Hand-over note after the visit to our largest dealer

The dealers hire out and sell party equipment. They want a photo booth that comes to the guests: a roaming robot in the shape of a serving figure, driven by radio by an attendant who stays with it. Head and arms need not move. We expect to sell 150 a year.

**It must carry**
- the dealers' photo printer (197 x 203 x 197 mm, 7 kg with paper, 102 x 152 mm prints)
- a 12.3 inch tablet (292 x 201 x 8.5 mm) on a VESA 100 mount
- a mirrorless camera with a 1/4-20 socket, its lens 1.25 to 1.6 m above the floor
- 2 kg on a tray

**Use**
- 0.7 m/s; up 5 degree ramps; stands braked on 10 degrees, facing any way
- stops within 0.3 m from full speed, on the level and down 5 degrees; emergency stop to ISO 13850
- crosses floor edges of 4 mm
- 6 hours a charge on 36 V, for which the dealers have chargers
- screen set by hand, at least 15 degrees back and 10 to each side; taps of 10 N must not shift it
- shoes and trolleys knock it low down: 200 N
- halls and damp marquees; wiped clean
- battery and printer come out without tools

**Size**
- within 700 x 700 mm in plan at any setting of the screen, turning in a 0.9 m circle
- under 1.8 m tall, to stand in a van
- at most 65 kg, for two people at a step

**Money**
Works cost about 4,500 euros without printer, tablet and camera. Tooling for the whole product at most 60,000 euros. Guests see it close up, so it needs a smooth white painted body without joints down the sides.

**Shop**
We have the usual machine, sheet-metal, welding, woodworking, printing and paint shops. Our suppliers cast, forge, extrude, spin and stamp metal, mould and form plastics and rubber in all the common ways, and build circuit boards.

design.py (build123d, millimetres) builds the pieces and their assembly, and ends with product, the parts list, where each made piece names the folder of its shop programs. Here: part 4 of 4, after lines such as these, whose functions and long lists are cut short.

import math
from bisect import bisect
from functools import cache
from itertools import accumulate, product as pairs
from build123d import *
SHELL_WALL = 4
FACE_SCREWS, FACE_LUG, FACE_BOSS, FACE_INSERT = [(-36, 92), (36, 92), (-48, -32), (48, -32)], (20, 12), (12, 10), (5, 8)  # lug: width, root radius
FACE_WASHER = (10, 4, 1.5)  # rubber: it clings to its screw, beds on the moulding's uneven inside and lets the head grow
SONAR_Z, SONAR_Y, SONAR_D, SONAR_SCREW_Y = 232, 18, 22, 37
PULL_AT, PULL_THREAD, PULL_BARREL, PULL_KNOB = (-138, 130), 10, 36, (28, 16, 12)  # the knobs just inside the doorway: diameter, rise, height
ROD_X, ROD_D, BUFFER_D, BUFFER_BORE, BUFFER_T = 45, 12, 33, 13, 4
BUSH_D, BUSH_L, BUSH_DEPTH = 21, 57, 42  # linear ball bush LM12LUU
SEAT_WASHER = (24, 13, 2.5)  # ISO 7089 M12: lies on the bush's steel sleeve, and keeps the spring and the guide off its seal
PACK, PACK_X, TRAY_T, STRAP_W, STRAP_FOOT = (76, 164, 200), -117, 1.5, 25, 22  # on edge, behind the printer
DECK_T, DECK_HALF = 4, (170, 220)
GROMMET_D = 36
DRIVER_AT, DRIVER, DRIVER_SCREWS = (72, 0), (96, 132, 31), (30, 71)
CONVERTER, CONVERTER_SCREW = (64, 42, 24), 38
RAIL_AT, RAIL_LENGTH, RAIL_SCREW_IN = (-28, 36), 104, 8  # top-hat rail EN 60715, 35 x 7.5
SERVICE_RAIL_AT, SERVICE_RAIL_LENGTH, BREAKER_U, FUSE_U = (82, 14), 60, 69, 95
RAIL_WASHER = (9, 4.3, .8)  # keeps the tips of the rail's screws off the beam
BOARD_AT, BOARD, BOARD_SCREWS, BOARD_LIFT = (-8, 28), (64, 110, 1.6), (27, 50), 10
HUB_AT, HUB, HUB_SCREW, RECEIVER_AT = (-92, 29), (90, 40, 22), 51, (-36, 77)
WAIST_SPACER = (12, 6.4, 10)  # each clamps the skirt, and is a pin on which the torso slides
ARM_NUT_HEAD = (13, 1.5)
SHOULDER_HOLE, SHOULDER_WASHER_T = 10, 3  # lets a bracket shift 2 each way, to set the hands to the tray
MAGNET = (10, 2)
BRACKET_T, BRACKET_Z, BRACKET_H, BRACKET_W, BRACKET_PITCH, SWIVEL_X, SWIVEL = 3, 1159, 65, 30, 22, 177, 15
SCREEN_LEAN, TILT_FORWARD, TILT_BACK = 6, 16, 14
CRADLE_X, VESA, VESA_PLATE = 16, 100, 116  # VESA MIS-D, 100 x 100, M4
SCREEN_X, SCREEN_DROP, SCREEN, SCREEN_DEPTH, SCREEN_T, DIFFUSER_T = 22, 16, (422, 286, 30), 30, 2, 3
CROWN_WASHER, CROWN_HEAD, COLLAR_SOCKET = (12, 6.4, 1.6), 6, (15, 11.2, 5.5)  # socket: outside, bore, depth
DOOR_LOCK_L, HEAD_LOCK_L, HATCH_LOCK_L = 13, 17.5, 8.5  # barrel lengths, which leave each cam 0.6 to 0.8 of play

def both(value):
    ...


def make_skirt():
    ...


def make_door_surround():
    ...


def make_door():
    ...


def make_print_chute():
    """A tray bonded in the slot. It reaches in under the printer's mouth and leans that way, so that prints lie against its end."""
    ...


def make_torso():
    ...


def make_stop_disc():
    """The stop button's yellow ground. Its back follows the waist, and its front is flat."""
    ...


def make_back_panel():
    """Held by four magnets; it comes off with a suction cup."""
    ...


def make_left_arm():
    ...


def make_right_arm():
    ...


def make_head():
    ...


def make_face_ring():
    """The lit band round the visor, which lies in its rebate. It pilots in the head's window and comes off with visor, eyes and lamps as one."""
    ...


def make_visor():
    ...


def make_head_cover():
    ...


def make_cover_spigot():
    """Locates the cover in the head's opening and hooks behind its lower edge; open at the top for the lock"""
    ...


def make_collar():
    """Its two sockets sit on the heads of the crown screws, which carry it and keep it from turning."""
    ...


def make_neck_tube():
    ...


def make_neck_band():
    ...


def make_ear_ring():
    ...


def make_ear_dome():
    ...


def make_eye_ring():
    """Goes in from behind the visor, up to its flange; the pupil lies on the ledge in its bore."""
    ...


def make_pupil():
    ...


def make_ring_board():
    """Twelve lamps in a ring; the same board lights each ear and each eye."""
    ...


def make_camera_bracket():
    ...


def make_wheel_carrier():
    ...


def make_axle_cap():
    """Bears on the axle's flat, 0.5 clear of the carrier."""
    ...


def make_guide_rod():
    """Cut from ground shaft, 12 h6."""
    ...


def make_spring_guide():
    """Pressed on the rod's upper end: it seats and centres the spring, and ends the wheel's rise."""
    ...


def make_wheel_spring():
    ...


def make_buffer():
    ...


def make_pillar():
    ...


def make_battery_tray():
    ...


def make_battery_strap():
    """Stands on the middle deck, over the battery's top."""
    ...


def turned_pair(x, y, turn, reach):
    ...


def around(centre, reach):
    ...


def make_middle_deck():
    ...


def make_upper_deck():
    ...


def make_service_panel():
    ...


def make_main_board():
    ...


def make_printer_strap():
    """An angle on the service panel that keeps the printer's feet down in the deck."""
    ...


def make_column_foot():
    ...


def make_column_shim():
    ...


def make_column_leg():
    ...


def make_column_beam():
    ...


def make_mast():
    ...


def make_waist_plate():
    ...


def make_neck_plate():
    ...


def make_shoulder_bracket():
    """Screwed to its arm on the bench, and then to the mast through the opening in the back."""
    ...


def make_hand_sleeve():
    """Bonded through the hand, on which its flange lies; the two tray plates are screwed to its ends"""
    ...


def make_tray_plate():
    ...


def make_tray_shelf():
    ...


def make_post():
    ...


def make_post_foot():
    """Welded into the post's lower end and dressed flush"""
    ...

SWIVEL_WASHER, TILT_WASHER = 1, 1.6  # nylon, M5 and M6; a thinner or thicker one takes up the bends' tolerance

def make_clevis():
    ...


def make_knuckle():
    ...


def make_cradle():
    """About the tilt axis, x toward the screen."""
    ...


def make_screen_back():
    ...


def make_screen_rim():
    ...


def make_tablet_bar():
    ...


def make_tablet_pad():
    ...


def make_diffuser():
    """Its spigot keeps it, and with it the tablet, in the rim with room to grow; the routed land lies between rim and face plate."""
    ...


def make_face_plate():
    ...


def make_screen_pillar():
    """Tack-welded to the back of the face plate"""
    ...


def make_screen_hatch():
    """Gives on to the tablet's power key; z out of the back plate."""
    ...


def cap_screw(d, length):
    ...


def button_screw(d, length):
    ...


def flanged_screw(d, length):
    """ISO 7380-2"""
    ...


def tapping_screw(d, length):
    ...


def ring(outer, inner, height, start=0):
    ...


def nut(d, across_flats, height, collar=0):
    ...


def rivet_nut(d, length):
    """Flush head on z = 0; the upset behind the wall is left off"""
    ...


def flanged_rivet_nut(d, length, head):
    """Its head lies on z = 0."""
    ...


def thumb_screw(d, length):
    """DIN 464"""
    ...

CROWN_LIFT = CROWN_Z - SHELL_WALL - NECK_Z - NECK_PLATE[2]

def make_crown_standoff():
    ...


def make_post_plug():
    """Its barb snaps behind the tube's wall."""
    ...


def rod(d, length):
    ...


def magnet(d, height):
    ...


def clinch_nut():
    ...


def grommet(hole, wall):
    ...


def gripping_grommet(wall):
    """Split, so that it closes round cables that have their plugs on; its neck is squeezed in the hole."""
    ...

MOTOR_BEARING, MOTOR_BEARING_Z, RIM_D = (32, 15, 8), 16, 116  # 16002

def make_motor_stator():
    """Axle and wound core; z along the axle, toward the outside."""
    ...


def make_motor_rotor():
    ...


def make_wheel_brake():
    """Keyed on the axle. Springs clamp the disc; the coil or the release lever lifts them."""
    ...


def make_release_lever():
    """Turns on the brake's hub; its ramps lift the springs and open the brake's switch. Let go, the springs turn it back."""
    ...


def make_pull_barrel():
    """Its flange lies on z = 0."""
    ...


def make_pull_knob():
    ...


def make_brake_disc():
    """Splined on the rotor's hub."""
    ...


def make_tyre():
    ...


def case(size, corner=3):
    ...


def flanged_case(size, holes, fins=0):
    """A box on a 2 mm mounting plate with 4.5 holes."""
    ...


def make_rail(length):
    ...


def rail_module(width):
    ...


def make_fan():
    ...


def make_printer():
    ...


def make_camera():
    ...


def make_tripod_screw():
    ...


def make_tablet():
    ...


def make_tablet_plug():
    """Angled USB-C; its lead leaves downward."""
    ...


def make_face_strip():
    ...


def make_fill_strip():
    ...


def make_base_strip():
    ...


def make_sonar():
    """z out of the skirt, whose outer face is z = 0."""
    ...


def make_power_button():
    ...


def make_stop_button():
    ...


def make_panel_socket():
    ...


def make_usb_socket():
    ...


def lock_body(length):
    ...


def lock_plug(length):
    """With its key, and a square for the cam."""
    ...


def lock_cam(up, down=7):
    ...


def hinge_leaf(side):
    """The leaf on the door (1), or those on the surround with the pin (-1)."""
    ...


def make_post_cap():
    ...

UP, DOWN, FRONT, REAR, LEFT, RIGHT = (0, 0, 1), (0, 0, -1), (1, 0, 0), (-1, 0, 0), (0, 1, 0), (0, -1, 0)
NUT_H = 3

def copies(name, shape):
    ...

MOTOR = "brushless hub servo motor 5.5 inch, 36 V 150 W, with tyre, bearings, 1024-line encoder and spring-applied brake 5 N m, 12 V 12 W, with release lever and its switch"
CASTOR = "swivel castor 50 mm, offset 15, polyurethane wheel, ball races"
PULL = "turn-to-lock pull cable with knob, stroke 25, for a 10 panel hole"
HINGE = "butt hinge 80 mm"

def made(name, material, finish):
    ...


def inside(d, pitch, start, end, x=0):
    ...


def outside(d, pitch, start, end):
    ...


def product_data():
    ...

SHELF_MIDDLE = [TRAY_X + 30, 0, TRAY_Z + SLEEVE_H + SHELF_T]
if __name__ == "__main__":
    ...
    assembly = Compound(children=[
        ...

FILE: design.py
        *copies("Castor nut", nut(5, 8, 4.7, 1.5)),  # Castor nut
        *copies("Battery tray", make_battery_tray()),  # Battery tray
        *copies("Battery tray screw", cap_screw(4, 6)),  # Battery tray screw
        *copies("Battery", case(PACK)),  # Battery
        *copies("Battery strap", make_battery_strap()),  # Battery strap
        *copies("Battery screw", thumb_screw(4, 6)),  # Battery screw
        *copies("Wheel carrier", make_wheel_carrier()),  # Wheel carrier
        *copies("Guide bush", ring(BUSH_D - .04, ROD_D + .04, BUSH_L)),  # Guide bush
        *copies("Motor stator", make_motor_stator()),  # Motor stator
        *copies("Motor rotor", make_motor_rotor()),  # Motor rotor
        *copies("Tyre", make_tyre()),  # Tyre
        *copies("Motor bearing", ring(*MOTOR_BEARING, -MOTOR_BEARING[2] / 2)),  # Motor bearing
        *copies("Wheel brake", make_wheel_brake()),  # Wheel brake
        *copies("Brake disc", make_brake_disc()),  # Brake disc
        *copies("Release lever", make_release_lever()),  # Release lever
        *copies("Axle cap", make_axle_cap()),  # Axle cap
        *copies("Axle screw", cap_screw(6, 20)),  # Axle screw
        *copies("Buffer", make_buffer()),  # Buffer
        *copies("Seat washer", ring(*SEAT_WASHER)),  # Seat washer
        *copies("Wheel spring", make_wheel_spring()),  # Wheel spring
        *copies("Guide rod", make_guide_rod()),  # Guide rod
        *copies("Spring guide", make_spring_guide()),  # Spring guide
        *copies("Rod screw", button_screw(6, 16)),  # Rod screw
        *copies("Pillar", make_pillar()),  # Pillar
        *copies("Pillar screw", button_screw(8, 20)),  # Pillar screw
        *copies("Pillar stud", rod(8, 35)),  # Pillar stud
        *copies("Middle deck", make_middle_deck()),  # Middle deck
        *copies("Deck grommet", grommet(GROMMET_D, DECK_T)),  # Deck grommet
        *copies("Board standoff", ring(4.2, 3, BOARD_LIFT)),  # Board standoff
        *copies("Main board", make_main_board()),  # Main board
        *copies("Board screw", cap_screw(3, 8)),  # Board screw
        *copies("Motor driver", flanged_case(DRIVER, tuple(around((0, 0), DRIVER_SCREWS)), 11)),  # Motor driver
        *copies("Printer converter", flanged_case(CONVERTER, tuple(turned_pair(0, 0, 0, CONVERTER_SCREW)), 6)),  # Printer converter
        *copies("Tablet converter", flanged_case(CONVERTER, tuple(turned_pair(0, 0, 0, CONVERTER_SCREW)), 6)),  # Tablet converter
        *copies("Light converter", flanged_case(CONVERTER, tuple(turned_pair(0, 0, 0, CONVERTER_SCREW)), 6)),  # Light converter
        *copies("Unit screw", cap_screw(4, 6)),  # Unit screw
        *copies("Rail", make_rail(RAIL_LENGTH)),  # Rail
        *copies("Rail screw", button_screw(4, 6)),  # Rail screw
        *copies("Fuse", rail_module(17.5)),  # Fuse
        *copies("Breaker", rail_module(17.5)),  # Breaker
        *copies("Terminal block", rail_module(44)),  # Terminal block
        *copies("Drive relay", rail_module(36)),  # Drive relay
        *copies("Receiver", case((47, 26, 15), 2)),  # Receiver
        *copies("Upper deck", make_upper_deck()),  # Upper deck
        *copies("Pull barrel", make_pull_barrel()),  # Pull barrel
        *copies("Pull knob", make_pull_knob()),  # Pull knob
        *copies("Pull nut", nut(PULL_THREAD, 14, NUT_H)),  # Pull nut
        *copies("Service panel", make_service_panel()),  # Service panel
        *copies("Service panel screw", cap_screw(6, 16)),  # Service panel screw
        *copies("Service rail", make_rail(SERVICE_RAIL_LENGTH)),  # Service rail
        *copies("Service rail washer", ring(*RAIL_WASHER)),  # Service rail washer
        *copies("Service rail screw", button_screw(4, 5)),  # Service rail screw
        *copies("USB hub", flanged_case(HUB, tuple(turned_pair(0, 0, 0, HUB_SCREW)))),  # USB hub
        *copies("Fan", make_fan()),  # Fan
        *copies("Fan screw", cap_screw(4, 20)),  # Fan screw
        *copies("Printer", make_printer()),  # Printer
        *copies("Printer strap", make_printer_strap()),  # Printer strap
        *copies("Printer screw", thumb_screw(4, 6)),  # Printer screw
        *copies("Charge socket", make_panel_socket()),  # Charge socket
        *copies("Charge socket nut", nut(12, 14, NUT_H)),  # Charge socket nut
        *copies("Tablet socket", make_usb_socket()),  # Tablet socket
        *copies("Tablet socket nut", nut(12, 14, NUT_H)),  # Tablet socket nut
        *copies("Camera socket", make_panel_socket()),  # Camera socket
        *copies("Camera socket nut", nut(12, 14, NUT_H)),  # Camera socket nut
        *copies("Column shim", make_column_shim()),  # Column shim
        *copies("Column foot", make_column_foot()),  # Column foot
        *copies("Column leg", make_column_leg()),  # Column leg
        *copies("Column beam", make_column_beam()),  # Column beam
        *copies("Mast", make_mast()),  # Mast
        *copies("Waist plate", make_waist_plate()),  # Waist plate
        *copies("Neck plate", make_neck_plate()),  # Neck plate
        *copies("Mast nut", rivet_nut(6, 14)),  # Mast nut
        *copies("Beam nut", rivet_nut(6, 14)),  # Beam nut
        *copies("Crown standoff", make_crown_standoff()),  # Crown standoff
        *copies("Column bolt", cap_screw(8, 25)),  # Column bolt
        *copies("Skirt", make_skirt()),  # Skirt
        *copies("Hem screw", button_screw(6, 16)),  # Hem screw
        *copies("Base light", make_base_strip()),  # Base light
        *copies("Sonar", make_sonar()),  # Sonar
        *copies("Sonar screw", button_screw(3, 12)),  # Sonar screw
        *copies("Power button", make_power_button()),  # Power button
        *copies("Power button nut", nut(22, 25, NUT_H)),  # Power button nut
        *copies("Surround nut", rivet_nut(4, 14)),  # Surround nut
        *copies("Door surround", make_door_surround()),  # Door surround
        *copies("Surround screw", button_screw(4, 16)),  # Surround screw
        *copies("Door", make_door()),  # Door
        *copies("Print chute", make_print_chute()),  # Print chute
        *copies("Fixed hinge leaf", hinge_leaf(-1)),  # Fixed hinge leaf
        *copies("Door hinge leaf", hinge_leaf(1)),  # Door hinge leaf
        *copies("Hinge screw", tapping_screw(2.2, 6.5)),  # Hinge screw
        *copies("Door lock", lock_body(DOOR_LOCK_L)),  # Door lock
        *copies("Door key", lock_plug(DOOR_LOCK_L)),  # Door key
        *copies("Door lock nut", nut(16, 19, NUT_H)),  # Door lock nut
        *copies("Door cam", lock_cam(32)),  # Door cam
        *copies("Door cam screw", button_screw(4, 6)),  # Door cam screw
        *copies("Neck tube", make_neck_tube()),  # Neck tube
        *copies("Neck screw", cap_screw(5, 16)),  # Neck screw
        *copies("Torso", make_torso()),  # Torso
        *copies("Stop disc", make_stop_disc()),  # Stop disc
        *copies("Stop button", make_stop_button()),  # Stop button
        *copies("Stop button nut", nut(22, 26, NUT_H)),  # Stop button nut
        *copies("Waist grommet", gripping_grommet(SHELL_WALL)),  # Waist grommet
        *copies("Panel magnet", magnet(*MAGNET)),  # Panel magnet
        *copies("Back panel", make_back_panel()),  # Back panel
        *copies("Waist washer", ring(*WAIST_SPACER)),  # Waist washer
        *copies("Waist screw", cap_screw(6, 25)),  # Waist screw
        *copies("Crown washer", ring(*CROWN_WASHER)),  # Crown washer
        *copies("Crown screw", cap_screw(6, 16)),  # Crown screw
        *copies("Shoulder bracket", make_shoulder_bracket()),  # Shoulder bracket
        *copies("Shoulder washer", ring(17, 6.4, SHOULDER_WASHER_T)),  # Shoulder washer
        *copies("Shoulder screw", cap_screw(6, 20)),  # Shoulder screw
        *copies("Left arm", make_left_arm()),  # Left arm
        *copies("Right arm", make_right_arm()),  # Right arm
        *copies("Arm nut", flanged_rivet_nut(6, 19, ARM_NUT_HEAD)),  # Arm nut
        *copies("Arm screw", cap_screw(6, 20)),  # Arm screw
        *copies("Hand sleeve", make_hand_sleeve()),  # Hand sleeve
        *copies("Tray plate", make_tray_plate()),  # Tray plate

        *copies("Tray screw", button_screw(6, 20)),  # Tray screw
        *copies("Tray shelf", make_tray_shelf()),  # Tray shelf
        *copies("Shelf washer", ring(12, 6.4, 1.6)),  # Shelf washer
        *copies("Shelf screw", button_screw(6, 12)),  # Shelf screw
        *copies("Post", make_post()),  # Post
        *copies("Post foot", make_post_foot()),  # Post foot
        *copies("Post cap", make_post_cap()),  # Post cap
        *copies("Post plug", make_post_plug()),  # Post plug
        *copies("Post screw", button_screw(6, 16)),  # Post screw
        *copies("Post nut", rivet_nut(5, 12)),  # Post nut
        *copies("Clevis", make_clevis()),  # Clevis
        *copies("Knuckle", make_knuckle()),  # Knuckle
        *copies("Clevis screw", button_screw(5, 12)),  # Clevis screw
        *copies("Swivel washer", ring(10, 5.3, SWIVEL_WASHER)),  # Swivel washer
        *copies("Swivel screw", button_screw(5, 14)),  # Swivel screw
        *copies("Swivel nut", nut(5, 8, 4.7, 1.5)),  # Swivel nut
        *copies("Cradle", make_cradle()),  # Cradle
        *copies("Tilt washer", ring(12, 6.4, TILT_WASHER)),  # Tilt washer
        *copies("Tilt screw", button_screw(6, 16)),  # Tilt screw
        *copies("Tilt nut", nut(6, 10, 5.2, 1.8)),  # Tilt nut
        *copies("Screen back", make_screen_back()),  # Screen back
        *copies("Screen rim", make_screen_rim()),  # Screen rim
        *copies("Tablet bar", make_tablet_bar()),  # Tablet bar
        *copies("Tablet pad", make_tablet_pad()),  # Tablet pad
        *copies("Screen nut", clinch_nut()),  # Screen nut
        *copies("Screen spacer", ring(10, 4.3, SCREEN_X - CRADLE_X - BRACKET_T)),  # Screen spacer
        *copies("Cradle screw", button_screw(4, 12)),  # Cradle screw
        *copies("Screen grommet", gripping_grommet(SCREEN_T)),  # Screen grommet
        *copies("Fill light", make_fill_strip()),  # Fill light
        *copies("Diffuser", make_diffuser()),  # Diffuser
        *copies("Tablet", make_tablet()),  # Tablet
        *copies("Tablet plug", make_tablet_plug()),  # Tablet plug
        *copies("Face plate", make_face_plate()),  # Face plate
        *copies("Screen pillar", make_screen_pillar()),  # Screen pillar
        *copies("Screen screw", button_screw(4, 12)),  # Screen screw
        *copies("Screen hatch", make_screen_hatch()),  # Screen hatch
        *copies("Hatch lock", lock_body(HATCH_LOCK_L)),  # Hatch lock
        *copies("Hatch key", lock_plug(HATCH_LOCK_L)),  # Hatch key
        *copies("Hatch lock nut", nut(16, 19, NUT_H)),  # Hatch lock nut
        *copies("Hatch cam", lock_cam(21, 21)),  # Hatch cam
        *copies("Hatch cam screw", button_screw(4, 6)),  # Hatch cam screw
        *copies("Collar", make_collar()),  # Collar
        *copies("Neck band", make_neck_band()),  # Neck band
        *copies("Head", make_head()),  # Head
        *copies("Camera bracket", make_camera_bracket()),  # Camera bracket
        *copies("Head screw", cap_screw(5, 16)),  # Head screw
        *copies("Camera", make_camera()),  # Camera
        *copies("Tripod screw", make_tripod_screw()),  # Tripod screw
        *copies("Ear ring", make_ear_ring()),  # Ear ring
        *copies("Ear dome", make_ear_dome()),  # Ear dome
        *copies("Face insert", ring(FACE_INSERT[0], 4, FACE_INSERT[1], -FACE_INSERT[1])),  # Face insert
        *copies("Face ring", make_face_ring()),  # Face ring
        *copies("Face light", make_face_strip()),  # Face light
        *copies("Face washer", ring(*FACE_WASHER)),  # Face washer
        *copies("Face screw", flanged_screw(4, 12)),  # Face screw
        *copies("Visor", make_visor()),  # Visor
        *copies("Eye ring", make_eye_ring()),  # Eye ring
        *copies("Pupil", make_pupil()),  # Pupil
        *copies("Ring board", make_ring_board()),  # Ring board
        *copies("Ring board screw", cap_screw(3, 8)),  # Ring board screw
        *copies("Head cover", make_head_cover()),  # Head cover
        *copies("Cover spigot", make_cover_spigot()),  # Cover spigot
        *copies("Head lock", lock_body(HEAD_LOCK_L)),  # Head lock
        *copies("Head key", lock_plug(HEAD_LOCK_L)),  # Head key
        *copies("Head lock nut", nut(16, 19, NUT_H)),  # Head lock nut
        *copies("Head cam", lock_cam(25)),  # Head cam
        *copies("Head cam screw", button_screw(4, 6)),  # Head cam screw
    ])
    product = {
        "name": "Roaming photo booth robot",
        "yearly": 150,
        "pieces": {
            "Bottom plate": made("Bottom plate", "mild steel S235", "light grey paint"),
            "Hem pin": made("Hem pin", "aluminium 6061-T6", "aluminium"),
            "Castor bridge": made("Castor bridge", "mild steel S235", "zinc steel"),
            "Bridge screw": {"bought": "ISO4762 M4x8"},
            "Castor plate": {"bought": CASTOR, "finish": "zinc steel", "grams": 70},
            "Castor fork": {"bought": CASTOR, "finish": "zinc steel", "grams": 70},
            "Castor wheel": {"bought": CASTOR, "finish": "dark grey rubber", "grams": 50},
            "Castor screw": {"bought": "ISO7380 M5x12"},
            "Castor nut": {"bought": "ISO7040 M5"},
            "Battery tray": made("Battery tray", "steel DC01", "zinc steel"),
            "Battery tray screw": {"bought": "ISO4762 M4x6"},
            "Battery": {"bought": "lithium battery pack 36 V 20 Ah with protection board, thermistor, enable input, and 30 A and 5 A fuses behind its plugs", "finish": "#2468c8 plastic", "grams": 4800},
            "Battery strap": made("Battery strap", "steel DC01", "zinc steel"),
            "Battery screw": {"bought": "knurled thumb screw DIN 464 M4x6", "finish": "zinc steel", "material": "steel", "threads": [outside(4, .7, 0, -6)]},
            "Wheel carrier": made("Wheel carrier", "aluminium 6061-T6", "aluminium"),
            "Guide bush": {"bought": "linear ball bush LM12LUU, 12 x 21 x 57", "finish": "steel", "grams": 80},
            "Motor stator": {"bought": MOTOR, "finish": "steel", "grams": 1350},
            "Motor rotor": {"bought": MOTOR, "finish": "black paint", "grams": 900},
            "Tyre": {"bought": MOTOR, "finish": "black rubber", "grams": 250, "material": "rubber"},
            "Motor bearing": {"bought": MOTOR, "finish": "steel", "grams": 25},
            "Wheel brake": {"bought": MOTOR, "finish": "zinc steel", "grams": 640},
            "Brake disc": {"bought": MOTOR, "finish": "dark grey plastic", "grams": 40},
            "Release lever": {"bought": MOTOR, "finish": "zinc steel", "grams": 25},
            "Axle cap": made("Axle cap", "mild steel S235", "zinc steel"),
            "Axle screw": {"bought": "ISO4762 M6x20"},
            "Buffer": made("Buffer", "rubber NR", "black rubber"),
            "Seat washer": {"bought": "ISO7089 M12"},
            "Wheel spring": made("Wheel spring", "spring steel", "steel"),
            "Guide rod": made("Guide rod", "hardened shaft steel", "steel"),
            "Spring guide": made("Spring guide", "acetal (POM)", "black plastic"),
            "Rod screw": {"bought": "ISO7380 M6x16"},
            "Pillar": made("Pillar", "aluminium 6061-T6", "aluminium"),
            "Pillar screw": {"bought": "ISO7380 M8x20"},
            "Pillar stud": {"bought": "ROD M8x35"},
            "Middle deck": made("Middle deck", "aluminium 5052-H32", "aluminium"),
            "Deck grommet": {"bought": "rubber grommet for a 36 hole", "finish": "black rubber", "grams": 4, "material": "rubber"},
            "Board standoff": {"bought": "STANDOFF M3x10"},
            "Main board": made("Main board", "FR4", "green"),
            "Board screw": {"bought": "ISO4762 M3x8"},
            "Motor driver": {"bought": "dual brushless servo driver 24-48 V, 2 x 15 A, RS-485", "finish": "black paint", "grams": 450},
            "Printer converter": {"bought": "fused DC-DC converter 36 V to 24 V 120 W", "finish": "aluminium", "grams": 170},
            "Tablet converter": {"bought": "fused USB Power Delivery source 60 W, 24-48 V in, 5, 9, 15 or 20 V 3 A by contract on CC, its port on a lead", "finish": "aluminium", "grams": 170},
            "Light converter": {"bought": "fused DC-DC converter 36 V to 12 V 120 W", "finish": "aluminium", "grams": 170},
            "Unit screw": {"bought": "ISO4762 M4x6"},
            "Rail": {"bought": "top-hat rail 35 x 7.5 x 104", "finish": "zinc steel", "grams": 34, "material": "steel"},
            "Rail screw": {"bought": "ISO7380 M4x6"},
            "Fuse": {"bought": "rail fuse holder with fuse 10 x 38, 25 A DC", "finish": "light grey plastic", "grams": 65},
            "Breaker": {"bought": "rail circuit breaker 20 A 60 V DC", "finish": "white plastic", "grams": 110},
            "Terminal block": {"bought": "two-pole rail distribution block 40 A", "finish": "grey plastic", "grams": 110},
            "Drive relay": {"bought": "rail contactor 30 A 48 V DC, coil 12 V 2 W", "finish": "dark grey plastic", "grams": 190},
            "Receiver": {"bought": "radio receiver 2.4 GHz 5 V with fail-safe", "finish": "black plastic", "grams": 15},
            "Upper deck": made("Upper deck", "aluminium 5052-H32", "aluminium"),
            "Pull barrel": {"bought": PULL, "finish": "zinc steel", "grams": 15, "threads": [outside(PULL_THREAD, 1, 0, -14)]},
            "Pull knob": {"bought": PULL, "finish": "#c0281e plastic", "grams": 20},
            "Pull nut": {"bought": "panel nut M10x1", "finish": "chrome", "material": "brass", "threads": [inside(PULL_THREAD, 1, NUT_H, 0)]},
            "Service panel": made("Service panel", "aluminium 5052-H32", "aluminium"),
            "Service panel screw": {"bought": "ISO4762 M6x16"},
            "Service rail": {"bought": "top-hat rail 35 x 7.5 x 60", "finish": "zinc steel", "grams": 20, "material": "steel"},
            "Service rail washer": {"bought": "ISO7089 M4"},
            "Service rail screw": {"bought": "ISO7380 M4x5"},
            "USB hub": {"bought": "powered four-port USB hub 12 V", "finish": "black paint", "grams": 150},
            "Fan": {"bought": "fan 60 x 15, 12 V 1.5 W", "finish": "black plastic", "grams": 45},
            "Fan screw": {"bought": "ISO4762 M4x20"},
            "Printer": {"bought": "dye-sublimation photo printer 4 x 6 inch, 24 V 100 W, with paper", "finish": "black plastic", "grams": 7000},
            "Printer strap": made("Printer strap", "steel DC01", "zinc steel"),
            "Printer screw": {"bought": "knurled thumb screw DIN 464 M4x6", "finish": "zinc steel", "material": "steel", "threads": [outside(4, .7, 0, -6)]},
            "Charge socket": {"bought": "charging socket GX12, four pins, 42 V 5 A", "finish": "chrome", "grams": 12, "threads": [outside(12, 1, 0, -12)]},
            "Charge socket nut": {"bought": "panel nut M12x1", "finish": "chrome", "material": "brass", "threads": [inside(12, 1, NUT_H, 0)]},
            "Tablet socket": {"bought": "USB-C panel socket M12, the port of the Power Delivery source, with VBUS, ground and both CC lines, 3 A", "finish": "chrome", "grams": 12, "threads": [outside(12, 1, 0, -12)]},
            "Tablet socket nut": {"bought": "panel nut M12x1", "finish": "chrome", "material": "brass", "threads": [inside(12, 1, NUT_H, 0)]},
            "Camera socket": {"bought": "panel socket GX12, two pins, 5 A", "finish": "chrome", "grams": 12, "threads": [outside(12, 1, 0, -12)]},
            "Camera socket nut": {"bought": "panel nut M12x1", "finish": "chrome", "material": "brass", "threads": [inside(12, 1, NUT_H, 0)]},
            "Column shim": made("Column shim", "galvanised steel DX51D", "zinc steel"),
            "Column foot": made("Column foot", "mild steel S235", "dark grey paint"),
            "Column leg": made("Column leg", "mild steel S235", "dark grey paint"),
            "Column beam": made("Column beam", "mild steel S235", "dark grey paint"),
            "Mast": made("Mast", "mild steel S235", "dark grey paint"),
            "Waist plate": made("Waist plate", "mild steel S235", "dark grey paint"),
            "Neck plate": made("Neck plate", "mild steel S235", "dark grey paint"),
            "Mast nut": {"bought": "flush-head rivet nut M6 x 14, grip 0.5 to 3", "finish": "zinc steel", "material": "steel", "threads": [inside(6, 1, 0, -14)]},
            "Beam nut": {"bought": "flush-head rivet nut M6 x 14, grip 0.5 to 3", "finish": "zinc steel", "material": "steel", "threads": [inside(6, 1, 0, -14)]},
            "Crown standoff": {"bought": "hexagon standoff M6 x 16, male and female", "finish": "zinc steel", "material": "steel", "threads": [outside(6, 1, 0, -8), inside(6, 1, CROWN_LIFT, CROWN_LIFT - 13)]},
            "Column bolt": {"bought": "ISO4762 M8x25"},
            "Skirt": made("Skirt", "PA6", "white paint"),
            "Hem screw": {"bought": "ISO7380 M6x16"},
            "Base light": {"bought": "colour LED strip in opal PVC, 12 V 8 W", "finish": "#ffa498 plastic", "grams": 70, "material": "PVC"},
            "Sonar": {"bought": "ultrasonic range sensor 5 V", "finish": "black plastic", "grams": 35, "threads": [inside(3, .5, -4.25, -15, y) for y in both(SONAR_SCREW_Y)]},
            "Sonar screw": {"bought": "ISO7380 M3x12", "finish": "blackened steel"},
            "Power button": {"bought": "latching metal push switch 22 mm, 48 V 3 A", "finish": "stainless steel", "grams": 30, "threads": [outside(22, 1, 0, -20)]},
            "Power button nut": {"bought": "panel nut M22x1", "finish": "chrome", "material": "brass", "threads": [inside(22, 1, NUT_H, 0)]},
            "Surround nut": {"bought": "knurled flush-head rivet nut M4 x 14, grip 3 to 5", "finish": "zinc steel", "material": "steel", "threads": [inside(4, .7, 0, -14)]},
            "Door surround": made("Door surround", "ABS", "white paint"),
            "Surround screw": {"bought": "ISO7380 M4x16"},
            "Door": made("Door", "ABS", "white paint"),
            "Print chute": made("Print chute", "aluminium 5052-H32", "white paint"),
            "Fixed hinge leaf": {"bought": HINGE, "finish": "white paint", "grams": 12},
            "Door hinge leaf": {"bought": HINGE, "finish": "white paint", "grams": 9},
            "Hinge screw": {"bought": "TAPPING 2.2x6.5", "finish": "white paint"},
            "Door lock": {"bought": "cam lock 16 x 13 with key", "finish": "chrome", "material": "zinc", "threads": [outside(16, 1, 0, -DOOR_LOCK_L)]},
            "Door key": {"bought": "cam lock 16 x 13 with key", "finish": "chrome", "material": "zinc", "threads": [inside(4, .7, -DOOR_LOCK_L - 2, -DOOR_LOCK_L + 6.9)]},
            "Door lock nut": {"bought": "panel nut M16x1", "finish": "chrome", "material": "brass", "threads": [inside(16, 1, NUT_H, 0)]},
            "Door cam": {"bought": "lock cam, reach 32", "finish": "zinc steel", "grams": 7, "material": "steel"},
            "Door cam screw": {"bought": "ISO7380 M4x6"},
            "Neck tube": made("Neck tube", "aluminium 6061-T6", "aluminium"),
            "Neck screw": {"bought": "ISO4762 M5x16"},
            "Torso": made("Torso", "PA6", "white paint"),
            "Stop disc": made("Stop disc", "ABS", "#f6c800 plastic"),
            "Stop button": {"bought": "emergency stop switch 22 mm, normally closed, twist to release", "finish": "#c0281e plastic", "grams": 45, "threads": [outside(22, 1, 0, -20)]},
            "Stop button nut": {"bought": "panel nut M22x1", "finish": "chrome", "material": "brass", "threads": [inside(22, 1, NUT_H, 0)]},
            "Waist grommet": {"bought": "split strain-relief grommet for three cables, 24 hole, 4 wall", "finish": "white rubber", "grams": 3, "material": "rubber"},
            "Panel magnet": {"bought": "MAGNET 10x2"},
            "Back panel": made("Back panel", "steel DC01", "white paint"),
            "Waist washer": {"bought": "steel spacer 12 x 6.4 x 10", "finish": "zinc steel", "material": "steel"},
            "Waist screw": {"bought": "ISO4762 M6x25"},
            "Crown washer": {"bought": "ISO7089 M6"},
            "Crown screw": {"bought": "ISO4762 M6x16"},
            "Shoulder bracket": made("Shoulder bracket", "mild steel S235", "zinc steel"),
            "Shoulder washer": {"bought": "heavy plain washer DIN 7349 M6, 17 x 6.4 x 3", "finish": "zinc steel", "material": "steel"},
            "Shoulder screw": {"bought": "ISO4762 M6x20"},
            "Left arm": made("Left arm", "PA6", "white paint"),
            "Right arm": made("Right arm", "PA6", "white paint"),
            "Arm nut": {"bought": "knurled flange-head rivet nut M6 x 19, grip 3 to 6", "finish": "zinc steel", "material": "steel", "threads": [inside(6, 1, ARM_NUT_HEAD[1], -19)]},
            "Arm screw": {"bought": "ISO4762 M6x20"},
            "Hand sleeve": made("Hand sleeve", "aluminium 6061-T6", "aluminium"),
            "Tray plate": made("Tray plate", "aluminium 5052-H32", "white paint"),
            "Tray screw": {"bought": "ISO7380 M6x20"},
            "Tray shelf": made("Tray shelf", "acrylic", "clear"),
            "Shelf washer": {"bought": "ISO7089 M6"},
            "Shelf screw": {"bought": "ISO7380 M6x12"},
            "Post": made("Post", "aluminium 6063-T6", "white paint"),
            "Post foot": made("Post foot", "aluminium 6061-T6", "white paint"),
            "Post cap": {"bought": "ribbed tube plug 70 x 30", "finish": "white plastic", "grams": 8, "material": "LDPE"},
            "Post plug": {"bought": "snap-in blanking plug for an 8 hole", "finish": "white plastic", "material": "LDPE"},
            "Post screw": {"bought": "ISO7380 M6x16", "finish": "blackened steel"},
            "Post nut": {"bought": "flush-head rivet nut M5 x 12, grip 0.5 to 3", "finish": "zinc steel", "material": "steel", "threads": [inside(5, 0.8, 0, -12)]},
            "Clevis": made("Clevis", "mild steel S235", "white paint"),
            "Knuckle": made("Knuckle", "mild steel S235", "white paint"),
            "Clevis screw": {"bought": "ISO7380 M5x12"},
            "Swivel washer": {"bought": "NYLON M5"},
            "Swivel screw": {"bought": "ISO7380 M5x14", "finish": "blackened steel"},
            "Swivel nut": {"bought": "ISO7040 M5", "finish": "blackened steel"},
            "Cradle": made("Cradle", "mild steel S235", "white paint"),
            "Tilt washer": {"bought": "NYLON M6"},
            "Tilt screw": {"bought": "ISO7380 M6x16", "finish": "blackened steel"},
            "Tilt nut": {"bought": "ISO7040 M6"},
            "Screen back": made("Screen back", "aluminium 5052-H32", "white paint"),
            "Screen rim": made("Screen rim", "aluminium 5052-H32", "white paint"),
            "Tablet bar": made("Tablet bar", "aluminium 6063-T6", "white paint"),
            "Tablet pad": made("Tablet pad", "foam", "black foam"),
            "Screen nut": {"bought": "CLINCH M4"},
            "Screen spacer": {"bought": "steel spacer 10 x 4.3 x 3", "finish": "blackened steel", "grams": 2, "material": "steel"},
            "Cradle screw": {"bought": "ISO7380 M4x12", "finish": "blackened steel"},
            "Screen grommet": {"bought": "split strain-relief grommet for three cables, 24 hole, 2 wall", "finish": "white rubber", "grams": 3, "material": "rubber"},
            "Fill light": {"bought": "white LED strip 12 V 18 W", "finish": "#fff6dc plastic", "grams": 40},
            "Diffuser": made("Diffuser", "acrylic", "#fffdf4 plastic"),
            "Tablet": {"bought": "tablet computer 12.3 inch, USB-C Power Delivery 15 V 40 W", "finish": "#0c0d12 plastic", "grams": 790},
            "Tablet plug": {"bought": "angled USB-C plug", "finish": "black plastic", "grams": 4},
            "Face plate": made("Face plate", "aluminium 5052-H32", "white paint"),
            "Screen pillar": made("Screen pillar", "aluminium 6061-T6", "white paint"),
            "Screen screw": {"bought": "ISO7380 M4x12", "finish": "white paint"},
            "Screen hatch": made("Screen hatch", "ABS", "white plastic"),
            "Hatch lock": {"bought": "cam lock 16 x 8.5 with key", "finish": "chrome", "material": "zinc", "threads": [outside(16, 1, 0, -HATCH_LOCK_L)]},
            "Hatch key": {"bought": "cam lock 16 x 8.5 with key", "finish": "chrome", "material": "zinc", "threads": [inside(4, .7, -HATCH_LOCK_L - 2, -HATCH_LOCK_L + 6.9)]},
            "Hatch lock nut": {"bought": "panel nut M16x1", "finish": "chrome", "material": "brass", "threads": [inside(16, 1, NUT_H, 0)]},
            "Hatch cam": {"bought": "lock cam, reach 21", "finish": "zinc steel", "grams": 7, "material": "steel"},
            "Hatch cam screw": {"bought": "ISO7380 M4x6"},
            "Collar": made("Collar", "ABS", "#b4b4b8 paint"),
            "Neck band": made("Neck band", "ABS", "#b4b4b8 paint"),
            "Head": made("Head", "PA6", "white paint"),
            "Camera bracket": made("Camera bracket", "aluminium 5052-H32", "aluminium"),
            "Head screw": {"bought": "ISO4762 M5x16"},
            "Camera": {"bought": "mirrorless camera with zoom lens and 12 V supply coupler", "finish": "#1c1c1e plastic", "grams": 620, "threads": [inside(6.35, 1.27, 0, 8)]},
            "Tripod screw": {"bought": "knurled tripod screw 1/4-20 UNC", "finish": "stainless steel", "grams": 14, "threads": [outside(6.35, 1.27, 0, -8)]},
            "Ear ring": made("Ear ring", "acrylic", "#ffc4ae plastic"),
            "Ear dome": made("Ear dome", "ABS", "white plastic"),
            "Face insert": {"bought": "INSERT M4x8"},
            "Face ring": made("Face ring", "PA12", "#fbfcff plastic"),
            "Face light": {"bought": "side-emitting white LED strip 3 wide in opal PVC, 12 V 3 W", "finish": "#f4f8ff plastic", "grams": 6, "material": "PVC"},
            "Face washer": {"bought": "EPDM washer 10 x 4 x 1.5", "finish": "black rubber", "material": "rubber"},
            "Face screw": {"bought": "flanged button head screw ISO 7380-2 M4x12", "finish": "zinc steel", "material": "steel", "threads": [outside(4, .7, 0, -12)]},
            "Visor": made("Visor", "acrylic", "#08080a plastic"),
            "Eye ring": made("Eye ring", "acrylic", "#b8f8d0 plastic"),
            "Pupil": made("Pupil", "acrylic", "#08080a plastic"),
            "Ring board": made("Ring board", "FR4", "green"),
            "Ring board screw": {"bought": "ISO4762 M3x8"},
            "Head cover": made("Head cover", "ABS", "white paint"),
            "Cover spigot": made("Cover spigot", "PETG", "white plastic"),
            "Head lock": {"bought": "cam lock 16 x 17.5 with key", "finish": "chrome", "material": "zinc", "threads": [outside(16, 1, 0, -HEAD_LOCK_L)]},
            "Head key": {"bought": "cam lock 16 x 17.5 with key", "finish": "chrome", "material": "zinc", "threads": [inside(4, .7, -HEAD_LOCK_L - 2, -HEAD_LOCK_L + 6.9)]},
            "Head lock nut": {"bought": "panel nut M16x1", "finish": "chrome", "material": "brass", "threads": [inside(16, 1, NUT_H, 0)]},
            "Head cam": {"bought": "lock cam, reach 25", "finish": "zinc steel", "grams": 7, "material": "steel"},
            "Head cam screw": {"bought": "ISO7380 M4x6"},
        },
        **product_data(),
        # direct drive; 573 degrees a second is 0.7 m/s; 0.5 m/s2 up a 5 degree slope with the payload asks 3.2 N m of each
        "drives": [{"joint": f"{name} wheel", "by": [f"Motor stator-{k}", f"Motor rotor-{k}"], "rated": 4, "peak": 10, "speed": 573, "brake": True} for k, name in ((1, "left"), (2, "right"))],
        "rolls": {"along": FRONT, "wheels": [["left wheel", "Tyre-1"], ["right wheel", "Tyre-2"], *([f"castor wheel {k}", f"Castor wheel-{k}"] for k in range(1, 5))]},
        "tools": [{"on": "Tray shelf-1", "at": SHELF_MIDDLE, "payload_kg": 2}],
        "carries": [{"on": ["Tray shelf-1"], "newtons": 20}],
        "show": [
            {"move": {"roll": 600}, "seconds": 1.6},
            {"move": {"screen swivel": SWIVEL, "screen tilt": TILT_BACK}, "seconds": .8},
            {"move": {"screen swivel": 0, "screen tilt": -8}, "seconds": .8},
            {"light": True, "seconds": .8},
            {"move": {"door lock": 90, "screen tilt": 0}, "seconds": .5},
            {"move": {"door": 110}, "seconds": .8},
            {"move": {"door": 0}, "seconds": .6},
            {"move": {"door lock": 0}, "seconds": .3},
            {"move": {"roll": 0}, "seconds": 1.4},
        ],
        "spec": {"size": [548, 582, 1602], "grams": 54000, "volts": 36, "run_hours": 6, "mates": [["Cradle-1", "VESA 100"], ["Camera-1", "1/4-20"]]},
    }
